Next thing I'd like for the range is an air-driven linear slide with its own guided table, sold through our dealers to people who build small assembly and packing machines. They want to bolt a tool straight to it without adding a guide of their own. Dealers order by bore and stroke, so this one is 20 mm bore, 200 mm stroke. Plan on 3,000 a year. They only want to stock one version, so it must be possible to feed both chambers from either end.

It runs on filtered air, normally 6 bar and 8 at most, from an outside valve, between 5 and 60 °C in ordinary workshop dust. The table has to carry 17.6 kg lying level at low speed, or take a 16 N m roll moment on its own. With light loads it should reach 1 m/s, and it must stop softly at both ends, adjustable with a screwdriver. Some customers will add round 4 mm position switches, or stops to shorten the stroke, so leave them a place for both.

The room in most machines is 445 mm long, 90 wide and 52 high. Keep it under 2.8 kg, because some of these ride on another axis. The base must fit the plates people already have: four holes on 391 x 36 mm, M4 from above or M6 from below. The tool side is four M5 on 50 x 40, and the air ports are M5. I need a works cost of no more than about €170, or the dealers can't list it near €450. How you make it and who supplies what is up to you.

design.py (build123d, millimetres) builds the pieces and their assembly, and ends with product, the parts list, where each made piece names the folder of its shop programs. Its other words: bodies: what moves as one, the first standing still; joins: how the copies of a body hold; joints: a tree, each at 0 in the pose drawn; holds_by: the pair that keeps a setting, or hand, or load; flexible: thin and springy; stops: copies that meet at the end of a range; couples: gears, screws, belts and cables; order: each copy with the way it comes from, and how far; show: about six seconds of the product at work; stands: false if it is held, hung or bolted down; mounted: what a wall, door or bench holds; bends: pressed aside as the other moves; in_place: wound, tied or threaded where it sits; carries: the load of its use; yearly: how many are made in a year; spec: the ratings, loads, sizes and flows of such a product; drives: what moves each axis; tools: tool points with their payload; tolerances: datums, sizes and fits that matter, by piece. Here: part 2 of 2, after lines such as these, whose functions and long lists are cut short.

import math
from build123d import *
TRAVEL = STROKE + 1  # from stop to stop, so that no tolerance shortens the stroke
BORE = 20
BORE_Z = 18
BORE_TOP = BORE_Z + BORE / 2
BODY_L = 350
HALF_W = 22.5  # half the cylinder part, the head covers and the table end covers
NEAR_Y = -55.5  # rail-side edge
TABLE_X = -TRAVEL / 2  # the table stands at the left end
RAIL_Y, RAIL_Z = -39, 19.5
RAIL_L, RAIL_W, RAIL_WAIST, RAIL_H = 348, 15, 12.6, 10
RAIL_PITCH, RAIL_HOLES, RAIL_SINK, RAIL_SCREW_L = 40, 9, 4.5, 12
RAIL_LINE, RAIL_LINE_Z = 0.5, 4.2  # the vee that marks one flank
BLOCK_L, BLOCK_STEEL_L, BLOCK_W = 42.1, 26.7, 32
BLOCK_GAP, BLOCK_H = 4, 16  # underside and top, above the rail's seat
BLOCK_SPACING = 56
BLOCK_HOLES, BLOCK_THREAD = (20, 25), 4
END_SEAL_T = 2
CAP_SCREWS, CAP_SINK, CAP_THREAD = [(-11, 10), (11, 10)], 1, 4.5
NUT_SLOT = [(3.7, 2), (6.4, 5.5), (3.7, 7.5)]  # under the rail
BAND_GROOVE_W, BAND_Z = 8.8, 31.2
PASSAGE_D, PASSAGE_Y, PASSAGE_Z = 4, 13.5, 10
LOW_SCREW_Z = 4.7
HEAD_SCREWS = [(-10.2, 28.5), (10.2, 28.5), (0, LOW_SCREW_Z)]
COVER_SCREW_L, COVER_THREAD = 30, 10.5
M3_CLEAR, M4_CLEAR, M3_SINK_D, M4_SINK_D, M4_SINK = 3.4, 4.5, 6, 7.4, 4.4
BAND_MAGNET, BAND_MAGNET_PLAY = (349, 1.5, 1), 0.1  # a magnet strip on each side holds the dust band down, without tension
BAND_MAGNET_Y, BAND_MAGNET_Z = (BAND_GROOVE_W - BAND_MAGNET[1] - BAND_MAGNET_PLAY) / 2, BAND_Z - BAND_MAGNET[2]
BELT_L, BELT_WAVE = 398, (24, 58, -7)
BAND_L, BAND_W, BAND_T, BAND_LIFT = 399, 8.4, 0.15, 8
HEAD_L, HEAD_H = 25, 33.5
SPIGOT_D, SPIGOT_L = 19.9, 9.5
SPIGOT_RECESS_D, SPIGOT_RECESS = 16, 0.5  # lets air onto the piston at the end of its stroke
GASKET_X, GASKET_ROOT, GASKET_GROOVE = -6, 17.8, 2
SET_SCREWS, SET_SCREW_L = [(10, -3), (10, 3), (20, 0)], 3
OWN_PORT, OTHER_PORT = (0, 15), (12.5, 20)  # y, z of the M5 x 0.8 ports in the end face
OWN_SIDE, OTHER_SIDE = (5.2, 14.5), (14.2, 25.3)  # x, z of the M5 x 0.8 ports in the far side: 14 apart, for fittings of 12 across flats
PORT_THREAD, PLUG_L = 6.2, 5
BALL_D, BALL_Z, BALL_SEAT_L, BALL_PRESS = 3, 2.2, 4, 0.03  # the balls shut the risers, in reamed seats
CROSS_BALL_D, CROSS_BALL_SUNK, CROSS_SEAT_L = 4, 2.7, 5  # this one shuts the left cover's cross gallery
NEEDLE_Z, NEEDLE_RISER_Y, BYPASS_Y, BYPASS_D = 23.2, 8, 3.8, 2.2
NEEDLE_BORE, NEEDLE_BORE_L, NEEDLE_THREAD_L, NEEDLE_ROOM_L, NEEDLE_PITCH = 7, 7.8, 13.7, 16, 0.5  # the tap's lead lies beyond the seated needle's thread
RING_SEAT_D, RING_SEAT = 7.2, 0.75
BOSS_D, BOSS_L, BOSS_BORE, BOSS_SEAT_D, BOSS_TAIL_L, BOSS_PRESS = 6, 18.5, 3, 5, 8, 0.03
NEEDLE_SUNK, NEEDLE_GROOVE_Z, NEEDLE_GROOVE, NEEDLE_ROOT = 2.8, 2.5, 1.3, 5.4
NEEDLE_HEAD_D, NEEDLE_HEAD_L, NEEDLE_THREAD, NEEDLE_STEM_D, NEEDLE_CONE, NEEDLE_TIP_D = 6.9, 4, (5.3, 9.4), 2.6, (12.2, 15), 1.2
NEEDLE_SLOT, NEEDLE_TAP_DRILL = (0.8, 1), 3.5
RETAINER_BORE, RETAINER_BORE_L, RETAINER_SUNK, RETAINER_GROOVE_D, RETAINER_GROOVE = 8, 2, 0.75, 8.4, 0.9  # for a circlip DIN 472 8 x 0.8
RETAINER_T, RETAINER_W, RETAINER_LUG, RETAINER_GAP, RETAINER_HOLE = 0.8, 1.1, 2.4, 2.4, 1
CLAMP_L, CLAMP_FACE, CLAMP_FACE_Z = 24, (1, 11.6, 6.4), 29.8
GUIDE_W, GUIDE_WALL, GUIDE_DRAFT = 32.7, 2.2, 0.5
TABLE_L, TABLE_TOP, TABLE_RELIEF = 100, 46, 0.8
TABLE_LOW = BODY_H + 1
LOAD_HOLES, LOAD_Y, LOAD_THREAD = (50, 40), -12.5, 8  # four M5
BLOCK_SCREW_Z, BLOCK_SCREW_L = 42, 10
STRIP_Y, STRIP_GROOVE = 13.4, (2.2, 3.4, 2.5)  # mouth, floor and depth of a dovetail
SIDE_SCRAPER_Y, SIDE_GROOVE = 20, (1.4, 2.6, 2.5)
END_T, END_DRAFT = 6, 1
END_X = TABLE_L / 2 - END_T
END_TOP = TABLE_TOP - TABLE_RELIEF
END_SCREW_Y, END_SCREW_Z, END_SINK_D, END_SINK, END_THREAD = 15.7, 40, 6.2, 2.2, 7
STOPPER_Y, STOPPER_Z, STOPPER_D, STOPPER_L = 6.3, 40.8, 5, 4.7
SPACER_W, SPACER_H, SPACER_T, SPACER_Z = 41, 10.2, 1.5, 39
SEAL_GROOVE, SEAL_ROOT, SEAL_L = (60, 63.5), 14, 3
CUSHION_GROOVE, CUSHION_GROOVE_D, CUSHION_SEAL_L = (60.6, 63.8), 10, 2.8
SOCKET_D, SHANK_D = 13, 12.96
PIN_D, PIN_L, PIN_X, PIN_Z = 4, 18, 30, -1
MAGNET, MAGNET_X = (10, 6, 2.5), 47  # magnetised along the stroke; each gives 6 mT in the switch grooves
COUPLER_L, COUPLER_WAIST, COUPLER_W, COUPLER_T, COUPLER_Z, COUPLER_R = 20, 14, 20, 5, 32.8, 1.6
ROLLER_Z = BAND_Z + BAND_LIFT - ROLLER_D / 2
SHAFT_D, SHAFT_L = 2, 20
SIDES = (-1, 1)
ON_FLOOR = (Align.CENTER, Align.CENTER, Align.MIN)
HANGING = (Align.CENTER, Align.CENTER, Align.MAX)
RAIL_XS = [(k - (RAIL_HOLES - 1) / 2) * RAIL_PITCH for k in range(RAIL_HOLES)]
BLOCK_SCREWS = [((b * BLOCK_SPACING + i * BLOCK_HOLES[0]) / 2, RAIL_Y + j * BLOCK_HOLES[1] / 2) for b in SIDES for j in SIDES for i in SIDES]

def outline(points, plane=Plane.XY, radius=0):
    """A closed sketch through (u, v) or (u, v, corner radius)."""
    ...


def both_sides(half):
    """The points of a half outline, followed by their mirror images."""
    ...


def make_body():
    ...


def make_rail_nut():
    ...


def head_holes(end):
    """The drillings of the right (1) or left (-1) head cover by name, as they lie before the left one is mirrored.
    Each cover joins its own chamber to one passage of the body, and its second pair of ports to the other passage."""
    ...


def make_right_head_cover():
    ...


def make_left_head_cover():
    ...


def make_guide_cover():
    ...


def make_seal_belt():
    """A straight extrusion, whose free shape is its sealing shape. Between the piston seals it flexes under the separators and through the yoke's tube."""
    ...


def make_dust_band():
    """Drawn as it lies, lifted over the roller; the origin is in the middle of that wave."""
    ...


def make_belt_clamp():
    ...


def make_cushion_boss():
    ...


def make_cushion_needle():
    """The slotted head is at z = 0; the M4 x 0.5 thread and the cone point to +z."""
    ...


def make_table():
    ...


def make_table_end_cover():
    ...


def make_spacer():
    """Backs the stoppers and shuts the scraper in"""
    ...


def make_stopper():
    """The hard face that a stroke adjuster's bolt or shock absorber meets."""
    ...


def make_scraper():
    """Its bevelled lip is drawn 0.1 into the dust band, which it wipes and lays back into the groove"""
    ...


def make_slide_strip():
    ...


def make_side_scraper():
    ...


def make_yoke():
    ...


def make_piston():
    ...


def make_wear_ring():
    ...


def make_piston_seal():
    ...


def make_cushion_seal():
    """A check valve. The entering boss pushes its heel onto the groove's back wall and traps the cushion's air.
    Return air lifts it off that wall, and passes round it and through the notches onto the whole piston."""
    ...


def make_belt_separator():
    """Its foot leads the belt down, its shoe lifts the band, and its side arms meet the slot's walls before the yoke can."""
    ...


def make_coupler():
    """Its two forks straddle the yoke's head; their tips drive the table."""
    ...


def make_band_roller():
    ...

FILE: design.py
# ---------------------------------------------------------------- bought parts


def rail_section(play=0):
    w, waist, top = RAIL_W / 2 + play, RAIL_WAIST / 2 + play, RAIL_H + play
    track = [(w, 5.2 + play), (waist, 6 + play), (waist, 7 - play), (w, 8 - play)]
    return outline(both_sides([(w - 0.4, 0), (w, 0.4), *track, (w, top - 0.5), (w - 0.5, top)]), Plane.YZ)


def make_guide_rail():
    with BuildPart() as rail:
        extrude(rail_section(), RAIL_L / 2, both=True)
        with Locations([(x, 0, RAIL_H) for x in RAIL_XS]):
            CounterBoreHole(1.75, M3_SINK_D / 2, RAIL_SINK)
        chamfer(rail.edges().filter_by(GeomType.CIRCLE).group_by(Axis.Z)[-1], 0.2)
        with Locations((0, -RAIL_W / 2, RAIL_LINE_Z)):
            Box(RAIL_L, RAIL_LINE, RAIL_LINE, rotation=(45, 0, 0), mode=Mode.SUBTRACT)
    return rail.part


def make_ball_block():
    with BuildPart() as block:
        with Locations((0, 0, BLOCK_GAP)):
            Box(BLOCK_STEEL_L, BLOCK_W, BLOCK_H - BLOCK_GAP, align=ON_FLOOR)
        chamfer(block.edges().filter_by(Axis.X), 0.3)
        extrude(rail_section(0.05), BLOCK_L, both=True, mode=Mode.SUBTRACT)
        with Locations((0, 0, BLOCK_H)), GridLocations(*BLOCK_HOLES, 2, 2):
            Hole(1.5, BLOCK_THREAD)
        with Locations([Plane.YZ.offset(end * BLOCK_STEEL_L / 2) for end in SIDES]), Locations(CAP_SCREWS):
            Hole(1, CAP_THREAD)
    return block.part


def make_block_end_cap():
    """The ball return and its end seal; x from the block's middle."""
    cap = (BLOCK_L - BLOCK_STEEL_L) / 2 - END_SEAL_T
    with BuildPart() as end:
        for start, length, less in ((0, cap - 0.2, 0.2), (cap - 0.2, 0.2, 0.7), (cap, END_SEAL_T, 0.4)):
            half = [(BLOCK_W / 2 - less, BLOCK_GAP), (BLOCK_W / 2 - less, BLOCK_H - less)]
            extrude(outline(both_sides(half), Plane.YZ.offset(BLOCK_STEEL_L / 2 + start), 0.4), length)
        extrude(rail_section(0.1), BLOCK_L, mode=Mode.SUBTRACT)
        with Locations(Plane.YZ.offset(BLOCK_L / 2)), Locations(CAP_SCREWS):
            CounterBoreHole(1.1, 2.15, CAP_SINK, BLOCK_L)
    return end.part


def hex_socket(top, across, depth):
    """Cuts a key socket into the screw that is being built."""
    corners = [(across / math.sqrt(3) * math.cos(k * math.pi / 3), across / math.sqrt(3) * math.sin(k * math.pi / 3)) for k in range(6)]
    extrude(outline(corners, Plane.XY.offset(top)), -depth, mode=Mode.SUBTRACT)


def make_cap_screw(d, length):
    head, key = {3: (5.5, 2.5), 4: (7, 3)}[d]
    with BuildPart() as screw:
        Cylinder(head / 2, d, align=ON_FLOOR)
        Cylinder(d / 2, length, align=HANGING)
        rims = screw.edges().filter_by(GeomType.CIRCLE).sort_by(Axis.Z)
        chamfer([rims[0], rims[-1]], d / 10)
        hex_socket(d, key, 0.55 * d)
    return screw.part


def make_button_screw():
    with BuildPart() as screw:
        with BuildSketch(Plane.XZ):
            with BuildLine():
                Polyline((1.3, 1.65), (0, 1.65), (0, -10), (1.15, -10), (1.5, -9.65), (1.5, 0), (2.85, 0), (2.85, 0.4))
                RadiusArc((1.3, 1.65), (2.85, 0.4), 3)
            make_face()
        revolve(axis=Axis.Z)
        hex_socket(1.65, 2, 1.1)
    return screw.part


def make_pan_screw():
    with BuildPart() as screw:
        Cylinder(2, 1.6, align=ON_FLOOR)
        fillet(screw.edges().sort_by(Axis.Z)[-1], 0.7)
        Cylinder(1, 10, align=HANGING)
        with Locations((0, 0, 1.6)), PolarLocations(0, 2, angular_range=180):
            Box(2, 0.5, 1, align=HANGING, mode=Mode.SUBTRACT)
    return screw.part


def make_set_screw(d, length):
    with BuildPart() as screw:
        Cylinder(d / 2, length, align=HANGING)
        chamfer(screw.edges().sort_by(Axis.Z)[0], 0.12 * d)
        hex_socket(0, d / 2, 0.4 * length)
    return screw.part


def make_spring_pin():
    with BuildPart() as pin:
        Cylinder(PIN_D / 2, PIN_L, align=HANGING)
        chamfer(pin.edges().filter_by(GeomType.CIRCLE), 0.75, 0.4)
        Hole(PIN_D / 2 - 0.8)
        Box(0.48, PIN_D, PIN_L, align=(Align.CENTER, Align.MAX, Align.MAX), mode=Mode.SUBTRACT)
    return pin.part


def make_roller_shaft():
    with BuildPart() as shaft:
        Cylinder(SHAFT_D / 2, SHAFT_L, align=ON_FLOOR)
        chamfer(shaft.edges().filter_by(GeomType.CIRCLE), 0.2)
    return shaft.part


def make_magnet():
    with BuildPart() as magnet:
        Box(*MAGNET, align=ON_FLOOR)
        chamfer(magnet.edges(), 0.2)
    return magnet.part


def make_band_magnet():
    with BuildPart() as strip:
        Box(*BAND_MAGNET, align=ON_FLOOR)
    return strip.part


def make_o_ring(bore, cord):
    with BuildPart() as ring:
        Torus((bore + cord) / 2, cord / 2)
    return ring.part


def make_needle_retainer():
    """A bore circlip, sprung into its groove; the needle's head stops on its back and both lugs"""
    outer = RETAINER_GROOVE_D / 2
    reach, across = outer - RETAINER_LUG + RETAINER_HOLE, RETAINER_GAP / 2 + RETAINER_HOLE
    turn = math.asin(across / reach)
    with BuildPart() as ring:
        with BuildSketch() as flat:
            Circle(outer + RETAINER_W)
            with Locations((0, -0.2 * RETAINER_W)):
                Circle(outer - 0.8 * RETAINER_W, mode=Mode.SUBTRACT)
            with Locations(Rot(0, 0, math.degrees(turn))), Locations((-RETAINER_GAP / 4, -outer)):
                Rectangle(2 * RETAINER_HOLE + RETAINER_GAP / 2, 2 * RETAINER_LUG)
            mirror(about=Plane.YZ)
            Circle(outer, mode=Mode.INTERSECT)
            Rectangle(RETAINER_GAP, 2 * outer, align=(Align.CENTER, Align.MAX), mode=Mode.SUBTRACT)
            fillet(flat.vertices(), 0.2 * RETAINER_W)
            with Locations([(side * across, -reach * math.cos(turn)) for side in SIDES]):
                Circle(RETAINER_HOLE / 2, mode=Mode.SUBTRACT)
        extrude(amount=RETAINER_T)
    return ring.part


def make_sealing_ball(d):
    with BuildPart() as ball:
        Sphere(d / 2)
    return ball.part


LABEL, LABEL_Z = (20, 14), 16.5


def make_label():
    with BuildPart() as label:
        with BuildSketch(Plane.XZ):
            RectangleRounded(*LABEL, 1)
        extrude(amount=0.1)
    return label.part


# ---------------------------------------------------------------- places; of each pair, -1 is at the left and -2 at the right

FACING = [Rot(0, 0, 180), Rot(0, 0, 0)]
ALONG, ACROSS = Rot(0, 90, 0), Rot(90, 0, 0)  # a part's z turned to +x, to -y
TABLE = Pos(TABLE_X, 0, 0)
ENDS = [turn * Pos(BODY_L / 2, 0, 0) for turn in FACING]
TABLE_ENDS = [TABLE * turn * Pos(END_X, 0, 0) for turn in FACING]
PISTONS = [TABLE * Pos(0, 0, BORE_Z) * turn for turn in FACING]
BLOCKS = [TABLE * Pos(end * BLOCK_SPACING / 2, RAIL_Y, RAIL_Z) for end in SIDES]
NEEDLES = [(end * (BODY_L / 2 + OWN_SIDE[0]), HALF_W - NEEDLE_SUNK, NEEDLE_Z) for end in SIDES]
BALLS = [(end * (BODY_L / 2 + h["at"][0]), h["at"][1], BALL_Z) for end in SIDES for h in head_holes(end)["risers"]]

if __name__ == "__main__":
    rail_screw, block_screw, m4 = make_cap_screw(3, RAIL_SCREW_L), make_cap_screw(3, BLOCK_SCREW_L), make_cap_screw(4, COVER_SCREW_L)
    button, set_screw, plug = make_button_screw(), make_set_screw(3, SET_SCREW_L), make_set_screw(5, PLUG_L)
    ball, block, cap, pin, magnet, band_magnet = make_sealing_ball(BALL_D), make_ball_block(), make_block_end_cap(), make_spring_pin(), make_magnet(), make_band_magnet()
    pan, gasket, o_ring = make_pan_screw(), make_o_ring(17, 1.5), make_o_ring(5, 1)
    guide_cover, clamp, boss, needle, retainer = make_guide_cover(), make_belt_clamp(), make_cushion_boss(), make_cushion_needle(), make_needle_retainer()
    end_cover, spacer, stopper, scraper, strip = make_table_end_cover(), make_spacer(), make_stopper(), make_scraper(), make_slide_strip()
    piston, wear_ring, piston_seal, cushion_seal, separator = make_piston(), make_wear_ring(), make_piston_seal(), make_cushion_seal(), make_belt_separator()
    assembly = Compound(children=[
        Location() * make_body(),  # Body-1
        Pos(-BODY_L / 2, 0, 0) * make_left_head_cover(),  # Left head cover-1
        Pos(BODY_L / 2, 0, 0) * make_right_head_cover(),  # Right head cover-1
        *[Pos(0, RAIL_Y, 0) * end * guide_cover for end in ENDS],  # Guide cover
        *[end * Pos(HEAD_L - M4_SINK, y, z) * ALONG * m4 for end in ENDS for y, z in HEAD_SCREWS],  # Head cover screw
        *[Pos(0, RAIL_Y, 0) * end * Pos(HEAD_L - M4_SINK, 0, LOW_SCREW_Z) * ALONG * m4 for end in ENDS],  # Guide cover screw
        Pos(-(BODY_L + HEAD_L) / 2, RAIL_Y - GUIDE_W / 2, 0) * Rot(-GUIDE_DRAFT, 0, 0) * Pos(0, 0, LABEL_Z) * make_label(),  # Label-1
        *[end * Pos(SPIGOT_RECESS - SPIGOT_L, 0, BORE_Z) * Rot(0, -90, 0) * boss for end in ENDS],  # Cushion boss
        *[end * Pos(GASKET_X, 0, BORE_Z) * ALONG * gasket for end in ENDS],  # Tube gasket
        *[end * Pos(RING_SEAT / 2, side * PASSAGE_Y, PASSAGE_Z) * ALONG * o_ring for end in ENDS for side in SIDES],  # Passage O-ring
        *[Pos(at) * ACROSS * needle for at in NEEDLES],  # Cushion needle
        *[Pos(at) * ACROSS * Pos(0, 0, NEEDLE_GROOVE_Z) * o_ring for at in NEEDLES],  # Needle O-ring
        *[Pos(x, HALF_W - RETAINER_SUNK, z) * ACROSS * retainer for x, _, z in NEEDLES],  # Needle retaining ring
        *[Pos(at) * ball for at in BALLS],  # Sealing ball
        Pos(-BODY_L / 2 - OTHER_SIDE[0], HALF_W - CROSS_BALL_SUNK, PASSAGE_Z) * make_sealing_ball(CROSS_BALL_D),  # Cross gallery ball-1
        *[Pos(-BODY_L / 2 - x, HALF_W, z) * Rot(-90, 0, 0) * plug for x, z in (OWN_SIDE, OTHER_SIDE)],  # Port plug
        *[Pos(end * (BODY_L / 2 + HEAD_L), y, z) * Rot(0, end * 90, 0) * plug for end in SIDES for y, z in (OWN_PORT, OTHER_PORT)],  # Port plug
        Pos(0, 0, BORE_TOP) * make_seal_belt(),  # Seal belt-1
        TABLE * Pos(0, 0, BAND_Z) * make_dust_band(),  # Dust band-1
        *[Pos(0, side * BAND_MAGNET_Y, BAND_MAGNET_Z) * band_magnet for side in SIDES],  # Band magnet
        *[end * Pos(HEAD_L, 0, 0) * clamp for end in ENDS],  # Belt clamp
        *[end * Pos(x, y, BAND_Z + BAND_T + SET_SCREW_L) * set_screw for end in ENDS for x, y in SET_SCREWS],  # Band set screw
        Pos(0, RAIL_Y, RAIL_Z) * make_guide_rail(),  # Guide rail-1
        *[Pos(x, RAIL_Y, RAIL_Z + RAIL_H - RAIL_SINK) * rail_screw for x in RAIL_XS],  # Rail screw
        Pos(0, RAIL_Y, RAIL_Z - NUT_SLOT[0][1]) * make_rail_nut(),  # Rail nut-1
        *[place * block for place in BLOCKS],  # Ball block
        *[place * turn * cap for place in BLOCKS for turn in FACING],  # Block end cap
        *[place * turn * Pos(BLOCK_L / 2 - CAP_SINK, y, z) * ALONG * pan for place in BLOCKS for turn in FACING for y, z in CAP_SCREWS],  # End cap screw
        TABLE * make_table(),  # Table-1
        *[TABLE * Pos(x, y, BLOCK_SCREW_Z) * block_screw for x, y in BLOCK_SCREWS],  # Block screw
        *[end * end_cover for end in TABLE_ENDS],  # Table end cover
        *[end * Pos(END_T - END_SINK, side * END_SCREW_Y, END_SCREW_Z) * ALONG * button for end in TABLE_ENDS for side in SIDES],  # End cover screw
        *[end * Pos(0, 0, SPACER_Z) * Plane.YZ.location * spacer for end in TABLE_ENDS],  # Spacer
        *[end * Pos(SPACER_T, side * STOPPER_Y, STOPPER_Z) * ALONG * stopper for end in TABLE_ENDS for side in SIDES],  # Stopper
        *[end * Pos(SPACER_T, 0, 0) * scraper for end in TABLE_ENDS],  # Scraper
        *[TABLE * Pos(0, side * STRIP_Y, TABLE_LOW) * strip for side in SIDES],  # Slide strip
        TABLE * Pos(0, SIDE_SCRAPER_Y, TABLE_LOW) * make_side_scraper(),  # Side scraper-1
        TABLE * Pos(0, 0, BORE_Z) * make_yoke(),  # Yoke-1
        *[place * piston for place in PISTONS],  # Piston
        *[place * wear_ring for place in PISTONS],  # Wear ring
        *[TABLE * Pos(end * MAGNET_X, SOCKET_D / 2 + MAGNET[2], BORE_Z) * ACROSS * magnet for end in SIDES],  # Magnet
        *[place * Pos(SEAL_GROOVE[0], 0, 0) * ALONG * piston_seal for place in PISTONS],  # Piston seal
        *[place * Pos(CUSHION_GROOVE[0], 0, 0) * ALONG * cushion_seal for place in PISTONS],  # Cushion seal
        *[place * Pos(PIN_X, -PIN_L / 2, PIN_Z) * ACROSS * Rot(0, 0, 90) * pin for place in PISTONS],  # Spring pin
        *[place * separator for place in PISTONS],  # Belt separator
        TABLE * Pos(0, 0, COUPLER_Z) * make_coupler(),  # Coupler-1
        TABLE * Pos(0, 0, ROLLER_Z) * ACROSS * make_band_roller(),  # Band roller-1
        TABLE * Pos(0, SHAFT_L / 2, ROLLER_Z) * ACROSS * make_roller_shaft(),  # Roller shaft-1
    ])


def copies(name, count, group=1):
    """The names of count copies: the first such group, or a later one."""
    return [f"{name}-{(group - 1) * count + k + 1}" for k in range(count)]


def made(folder, material, finish, **more):
    return {"folder": folder, "material": material, "finish": finish, **more}


def put(names, way, travel):
    return {"put": [names] if isinstance(names, str) else names, "from": way, "travel": travel}


def block_steps(n):
    """A block is run onto the rail from its transport sleeve. It is bought closed, so the steps for its caps are its own maker's"""
    closing = [put(names, [end, 0, 0], 15) for k, end in PAIR for names in (f"Block end cap-{2 * n - 2 + k}", copies("End cap screw", 2, 2 * n - 2 + k))]
    return [{"group": f"block {n}", "steps": [{"put": [f"Ball block-{n}"]}, *closing]}, put(f"@block {n}", [-1, 0, 0], 135)]


def piston_steps(n, end):
    return {"group": f"piston {n}", "steps": [
        {"put": [f"Piston-{n}"]}, put(f"Piston seal-{n}", [end, 0, 0], 10), put(f"Cushion seal-{n}", [end, 0, 0], 10),
        put(f"Wear ring-{n}", [-end, 0, 0], 45), put(f"Magnet-{n}", FAR, 10)]}


def end_cover_steps(n, end):
    inside = [-end, 0, 0]
    return [{"group": f"end cover {n}", "steps": [
        {"put": [f"Table end cover-{n}"]}, put(copies("Stopper", 2, n), inside, 12), put(f"Scraper-{n}", inside, 10), put(f"Spacer-{n}", inside, 10)]},
        put(f"@end cover {n}", [end, 0, 0], 15), put(copies("End cover screw", 2, n), [end, 0, 0], 18)]


def head_steps(n, end):
    inside, outside = [-end, 0, 0], [end, 0, 0]
    side_plugs = [put("Cross gallery ball-1", FAR, 8), put(copies("Port plug", 2), FAR, 10)] if end < 0 else []
    return [{"group": f"needle {n}", "steps": [{"put": [f"Cushion needle-{n}"]}, put(f"Needle O-ring-{n}", FAR, 8)]},
            {"group": f"head {n}", "steps": [
                {"put": [HEADS[n]]}, put(copies("Sealing ball", 3, n), [0, 0, -1], 8), put(f"Cushion boss-{n}", inside, 15), put(f"Tube gasket-{n}", inside, 30),
                put(copies("Passage O-ring", 2, n), inside, 35), put(f"@needle {n}", FAR, 25), put(f"Needle retaining ring-{n}", FAR, 5),
                *side_plugs, put(copies("Port plug", 2, n + 1), outside, 10)]},
            put(f"@head {n}", outside, 60), put(copies("Head cover screw", 3, n), outside, 40), put(f"Belt clamp-{n}", outside, 30),
            put(copies("Band set screw", 3, n), UP, 10)]


UP, FAR = [0, 0, 1], [0, 1, 0]
PAIR = [(1, -1), (2, 1)]  # copy number, end
HEADS = {1: "Left head cover-1", 2: "Right head cover-1"}
GUIDE = f"profile rail and carriage miniature 15, standard, two carriages, {RAIL_L} long, 4.61 kN"
GREY_PAINT, GREY_RESIN, PALE_RESIN = "#a3aaa3 paint", "#9ca297 plastic", "#b9bcb4 plastic"
BLOCK_THREADS = [
    *({"male": False, "d": 3, "pitch": 0.5, "from": [x, y, BLOCK_H], "to": [x, y, BLOCK_H - BLOCK_THREAD]}
      for x, y in ((i * BLOCK_HOLES[0] / 2, j * BLOCK_HOLES[1] / 2) for i in SIDES for j in SIDES)),
    *({"male": False, "d": 2, "pitch": 0.4, "from": [end * BLOCK_STEEL_L / 2, y, z], "to": [end * (BLOCK_STEEL_L / 2 - CAP_THREAD), y, z]}
      for end in SIDES for y, z in CAP_SCREWS)]
NEEDLE_SEAT = NEEDLE_ROOM_L + (NEEDLE_TAP_DRILL - BYPASS_D) / 2 / math.tan(math.radians(70))
NEEDLE_SEALS = NEEDLE_SUNK + NEEDLE_CONE[0] + (NEEDLE_CONE[1] - NEEDLE_CONE[0]) * (NEEDLE_STEM_D - BYPASS_D) / (NEEDLE_STEM_D - NEEDLE_TIP_D)
NEEDLE_SHUT = round(360 * (NEEDLE_SEAT - NEEDLE_SEALS) / NEEDLE_PITCH)  # degrees until the cone meets its seat
NEEDLE_OPEN = round(360 * (RETAINER_SUNK + RETAINER_T - NEEDLE_SUNK) / NEEDLE_PITCH)  # until the head meets its retaining ring
CUSHIONS = {1: "left cushion", 2: "right cushion"}
PISTON_AREA = math.pi * BORE**2 / 4
PAYLOAD, ROLL_MOMENT = 17.6, 16000  # kg and N mm, each alone, lying level and at low speed
PISTON_GROUP = ["Yoke-1", *(c for name in ("Piston", "Wear ring", "Magnet", "Piston seal", "Cushion seal", "Spring pin", "Belt separator") for c in copies(name, 2))]
TABLE_GROUP = ["Table-1", "Side scraper-1", "Coupler-1", "Roller shaft-1", *copies("Block screw", 8), *copies("End cap screw", 8),
               *(c for name in ("Block end cap", "End cover screw", "Stopper") for c in copies(name, 4)),
               *(c for name in ("Ball block", "Table end cover", "Spacer", "Scraper", "Slide strip") for c in copies(name, 2))]
# The plugs are sealed; the table's screws, and those that clamp resin, are locked
LOCKED = [(copies("Port plug", 4), HEADS[1]), (copies("Port plug", 2, 3), HEADS[2]), (copies("End cover screw", 4), "Table-1"), (copies("Guide cover screw", 2), "Body-1"),
          *((copies("Block screw", 4, n), f"Ball block-{n}") for n in HEADS), *((copies("Band set screw", 3, n), HEADS[n]) for n in HEADS)]
# Belt and band are fast at both ends; these pieces press them aside and lay them back as the carriage passes
BELT_LEADERS = [c for name in ("Belt separator", "Wear ring", "Piston", "Piston seal") for c in copies(name, 2)]
BAND_LEADERS = ["Band roller-1", *copies("Belt separator", 2), *copies("Scraper", 2)]
BELT_PASSERS = ["Yoke-1"]
BAND_PASSERS = ["Roller shaft-1", "Coupler-1", "Yoke-1", "Table-1", "Table end cover-1", "Spacer-1"]

product = {
    "name": "Rodless pneumatic linear slide with ball guide, 20 mm bore, 200 mm stroke",
    "yearly": 3000,
    "pieces": {
        "Body": made("body", "aluminium 6063-T6", "anodised aluminium"),
        "Rail nut": made("rail_nut", "mild steel S235", "zinc steel"),
        "Left head cover": made("left_head_cover", "aluminium 6061-T6", GREY_PAINT),
        "Right head cover": made("right_head_cover", "aluminium 6061-T6", GREY_PAINT),
        "Guide cover": made("guide_cover", "PBT-GF30", GREY_RESIN),
        "Cushion boss": made("cushion_boss", "brass C360", "brass"),
        "Cushion needle": made("cushion_needle", "free-cutting steel 11SMnPb30", "nickel",
                               threads=[{"male": True, "d": 4, "pitch": NEEDLE_PITCH, "from": [0, 0, NEEDLE_THREAD[0]], "to": [0, 0, NEEDLE_THREAD[1]]}]),
        "Seal belt": made("seal_belt", "TPU", "dark grey plastic", flexible=True),
        "Dust band": made("dust_band", "stainless spring steel 301", "stainless steel", flexible=True),
        "Belt clamp": made("belt_clamp", "PBT-GF30", GREY_RESIN),
        "Table": made("table", "aluminium 6063-T6", "anodised aluminium"),
        "Table end cover": made("table_end_cover", "PBT-GF30", PALE_RESIN),
        "Spacer": made("spacer", "stainless steel 304", "stainless steel"),
        "Stopper": made("stopper", "cold-heading steel C10C", "nickel"),
        "Scraper": made("scraper", "rubber NBR", "black rubber"),
        "Slide strip": made("slide_strip", "acetal (POM)", "white plastic"),
        "Side scraper": made("side_scraper", "acetal (POM)", "white plastic"),
        "Yoke": made("yoke", "aluminium A380", "aluminium"),
        "Piston": made("piston", "aluminium 6061-T6", "aluminium"),
        "Wear ring": made("wear_ring", "acetal (POM)", "white plastic"),
        "Piston seal": made("piston_seal", "rubber NBR", "black rubber"),
        "Cushion seal": made("cushion_seal", "rubber NBR", "black rubber"),
        "Belt separator": made("belt_separator", "acetal (POM)", "white plastic"),
        "Coupler": made("coupler", "steel C45", "blackened steel"),
        "Band roller": made("band_roller", "acetal (POM)", "white plastic"),
        "Guide rail": {"bought": GUIDE, "material": "bearing steel", "finish": "ground steel", "grams": 369},
        "Ball block": {"bought": GUIDE, "material": "bearing steel", "finish": "dark grey steel", "grams": 53, "threads": BLOCK_THREADS},
        "Block end cap": {"bought": GUIDE, "material": "acetal (POM)", "finish": "black plastic", "grams": 3},
        "End cap screw": {"bought": "ISO7045 M2x10", "finish": "blackened steel"},
        "Head cover screw": {"bought": f"ISO4762 M4x{COVER_SCREW_L}", "finish": "nickel"},
        "Guide cover screw": {"bought": f"ISO4762 M4x{COVER_SCREW_L}", "finish": "nickel"},
        "Rail screw": {"bought": f"ISO4762 M3x{RAIL_SCREW_L}", "finish": "nickel"},
        "Block screw": {"bought": f"ISO4762 M3x{BLOCK_SCREW_L}", "finish": "nickel"},
        "End cover screw": {"bought": "ISO7380 M3x10", "finish": "nickel"},
        "Band set screw": {"bought": f"ISO4026 M3x{SET_SCREW_L}", "finish": "blackened steel"},
        "Port plug": {"bought": f"ISO4026 M5x{PLUG_L}", "finish": "nickel"},
        "Spring pin": {"bought": f"slotted spring pin ISO 8752 {PIN_D} x {PIN_L}, heavy duty, 11.24 kN", "material": "spring steel", "finish": "oiled spring steel",
                       "grams": 1.05},
        "Roller shaft": {"bought": f"ISO2338 {SHAFT_D}x{SHAFT_L}"},
        "Magnet": {"bought": "block magnet {} x {} x {}, neodymium N42, magnetised along its length".format(*MAGNET), "material": "neodymium", "finish": "nickel", "grams": 1.1},
        "Band magnet": {"bought": "flexible ferrite magnet strip {} x {} x {}, multipole, self-adhesive".format(*BAND_MAGNET), "material": "rubber-bonded ferrite",
                        "finish": "black rubber", "grams": 1.9},
        "Sealing ball": {"bought": f"BALL {BALL_D}"},
        "Cross gallery ball": {"bought": f"BALL {CROSS_BALL_D}"},
        "Tube gasket": {"bought": "ORING 17x1.5"},
        "Passage O-ring": {"bought": "ORING 5x1"},
        "Needle O-ring": {"bought": "ORING 5x1"},
        "Needle retaining ring": {"bought": "bore circlip DIN 472 8 x 0.8, groove 8.4 x 0.9", "material": "spring steel", "finish": "blackened steel",
                                  "grams": 0.14, "flexible": True},
        "Label": {"bought": "self-adhesive polyester label 20 x 14, blank", "material": "PET", "finish": "white plastic", "grams": 0.04},
    },
    "bodies": {"frame": ["Body-1"], "carriage": TABLE_GROUP + PISTON_GROUP, "roller": ["Band roller-1"],
               **{f"needle {n}": [f"Cushion needle-{n}", f"Needle O-ring-{n}"] for n in CUSHIONS}},

    "joins": [
        ["Label-1", "Guide cover-1", "glue"],
        *[[strip, "Body-1", "glue"] for strip in copies("Band magnet", 2)],
        *[[screw, nut, "glue"] for screws, nut in LOCKED for screw in screws],  # thread sealant or medium thread lock, which a key undoes
        *[[clamp, "Seal belt-1", "clamp"] for clamp in copies("Belt clamp", 2)],
        *[[f"Cushion boss-{n}", HEADS[n], "press"] for n in HEADS],
        ["Cross gallery ball-1", HEADS[1], "press"],
        *[[ball, HEADS[n], "press"] for n in HEADS for ball in copies("Sealing ball", 3, n)],
        *[[f"Spring pin-{n}", other, "press"] for n in HEADS for other in ("Yoke-1", f"Piston-{n}")],
        *[[f"Belt separator-{n}", "Yoke-1", "press"] for n in HEADS],
        *[[f"Magnet-{n}", f"Wear ring-{n}", "press"] for n in HEADS],
    ],
    "joints": [
        {"name": "stroke", "type": "slide", "on": "frame", "moves": "carriage", "at": [TABLE_X, RAIL_Y, RAIL_Z + RAIL_H], "axis": [1, 0, 0], "range": [0, TRAVEL]},
        {"name": "roller", "type": "hinge", "on": "carriage", "moves": "roller", "at": [TABLE_X, 0, ROLLER_Z], "axis": FAR},
        *[{"name": name, "type": "screw", "on": "frame", "moves": f"needle {n}", "at": NEEDLES[n - 1], "axis": [0, -1, 0], "pitch": NEEDLE_PITCH,
           "range": [NEEDLE_OPEN, NEEDLE_SHUT], "holds_by": [f"Needle O-ring-{n}", HEADS[n]]} for n, name in CUSHIONS.items()],
    ],
    "couples": [{"follows": "roller", "drive": "stroke", "between": ["Band roller-1", "Dust band-1"], "friction": True}],
    "stops": [
        {"joint": "stroke", "at": 0, "between": ["Piston-1", HEADS[1]]},
        {"joint": "stroke", "at": TRAVEL, "between": ["Piston-2", HEADS[2]]},
        *[{"joint": name, "at": NEEDLE_SHUT, "between": [f"Cushion needle-{n}", HEADS[n]]} for n, name in CUSHIONS.items()],
        *[{"joint": name, "at": NEEDLE_OPEN, "between": [f"Cushion needle-{n}", f"Needle retaining ring-{n}"]} for n, name in CUSHIONS.items()],
    ],
    "bends": [["Seal belt-1", other] for other in BELT_LEADERS + BELT_PASSERS] + [["Dust band-1", other] for other in BAND_LEADERS + BAND_PASSERS],
    # Supply: air at 6 bar (8 at most) from an outside 5/2 valve, on the two M5 side ports of the right head cover. There are no electrics.
    # The forces are pressure times area, before seal friction; the top speed holds for light loads, which the cushions can stop
    "drives": [{"joint": "stroke", "by": ["Body-1", "Piston-1"], "rated": round(0.6 * PISTON_AREA), "peak": round(0.8 * PISTON_AREA), "speed": 1000, "brake": False}],
    "tools": [{"on": "Table-1", "at": [TABLE_X, LOAD_Y, END_TOP], "payload_kg": PAYLOAD}],
    "carries": [{"on": ["Table-1"], "newtons": round(9.81 * PAYLOAD)}],
    "order": [
        {"put": ["Body-1"]},
        put(copies("Band magnet", 2), UP, 5),
        put("Rail nut-1", [1, 0, 0], BODY_L),
        put("Guide rail-1", UP, 20),
        put(copies("Rail screw", RAIL_HOLES), UP, 20),
        *[step for n in (2, 1) for step in block_steps(n)],
        *[piston_steps(n, end) for n, end in PAIR],
        {"group": "piston group", "steps": [
            {"put": ["Yoke-1"]},
            *[put(f"Belt separator-{n}", [end, 0, 0], 20) for n, end in PAIR],
            *[put(f"@piston {n}", [end, 0, 0], 20) for n, end in PAIR],
            put(copies("Spring pin", 2), FAR, 22),
            {"put": ["Seal belt-1"], "in_place": "threaded"}]},
        put("@piston group", [-1, 0, 0], BELT_L),
        put("Coupler-1", UP, 12),
        {"group": "roller", "steps": [{"put": ["Roller shaft-1"]}, put("Band roller-1", FAR, 20)]},
        put("@roller", UP, 12),
        put("Dust band-1", UP, 15),
        {"group": "table", "steps": [{"put": ["Table-1"]}, put(copies("Slide strip", 2) + ["Side scraper-1"], [1, 0, 0], TABLE_L)]},
        put("@table", UP, 20),
        put(copies("Block screw", 8), UP, 20),
        *[step for n, end in PAIR for step in end_cover_steps(n, end)],
        *[step for n, end in PAIR for step in head_steps(n, end)],
        *[put(f"{name}-{n}", [end, 0, 0], 40) for n, end in PAIR for name in ("Guide cover", "Guide cover screw")],
        put("Label-1", [0, -1, 0], 5),
    ],
    # The bore is a precision extrusion, gauged and not machined
    "tolerances": {"Body": {"features": [{"at": [0, 0, BORE_Z - BORE / 2], "size": "H11", "ra": 0.8}]},
                   "Cushion boss": {"features": [{"at": [(BOSS_SEAT_D + BOSS_PRESS) / 2, 0, -BOSS_TAIL_L / 2], "size": "js7"}]}},
    "stands": False,
    "mounted": list(HEADS.values()),  # in use it is bolted down through the four holes in the head covers
    "show": [{"move": {"stroke": at}, "seconds": seconds} for at, seconds in ((TRAVEL, 2), (0, 2), (TRAVEL, 1), (0, 1))],
    "spec": {"size": [BODY_L + 2 * (HEAD_L + CLAMP_FACE[0]), HALF_W - NEAR_Y, TABLE_TOP], "grams": 2490, "celsius": [5, 60],
             "mates": [[HEADS[2], "M5"], [HEADS[1], "M6"], [HEADS[2], "M6"], ["Table-1", "M5"]],
             "loads": [{"in": "Body-1", "bar": 8},
                       {"on": "Table-1", "newtons": round(ROLL_MOMENT / (HALF_W - RAIL_Y)), "way": [0, 0, -1], "at": [TABLE_X, HALF_W, TABLE_TOP]}],
             "flows": [{"of": "air", "bar": 8, "in": [BODY_L / 2 + x, HALF_W - 1, z], "out": [end * (BODY_L / 2 - SPIGOT_L - BOSS_L + 1), 0, BORE_Z], "bore": 2}
                       for end, (x, z) in ((1, OWN_SIDE), (-1, OTHER_SIDE))]},
}
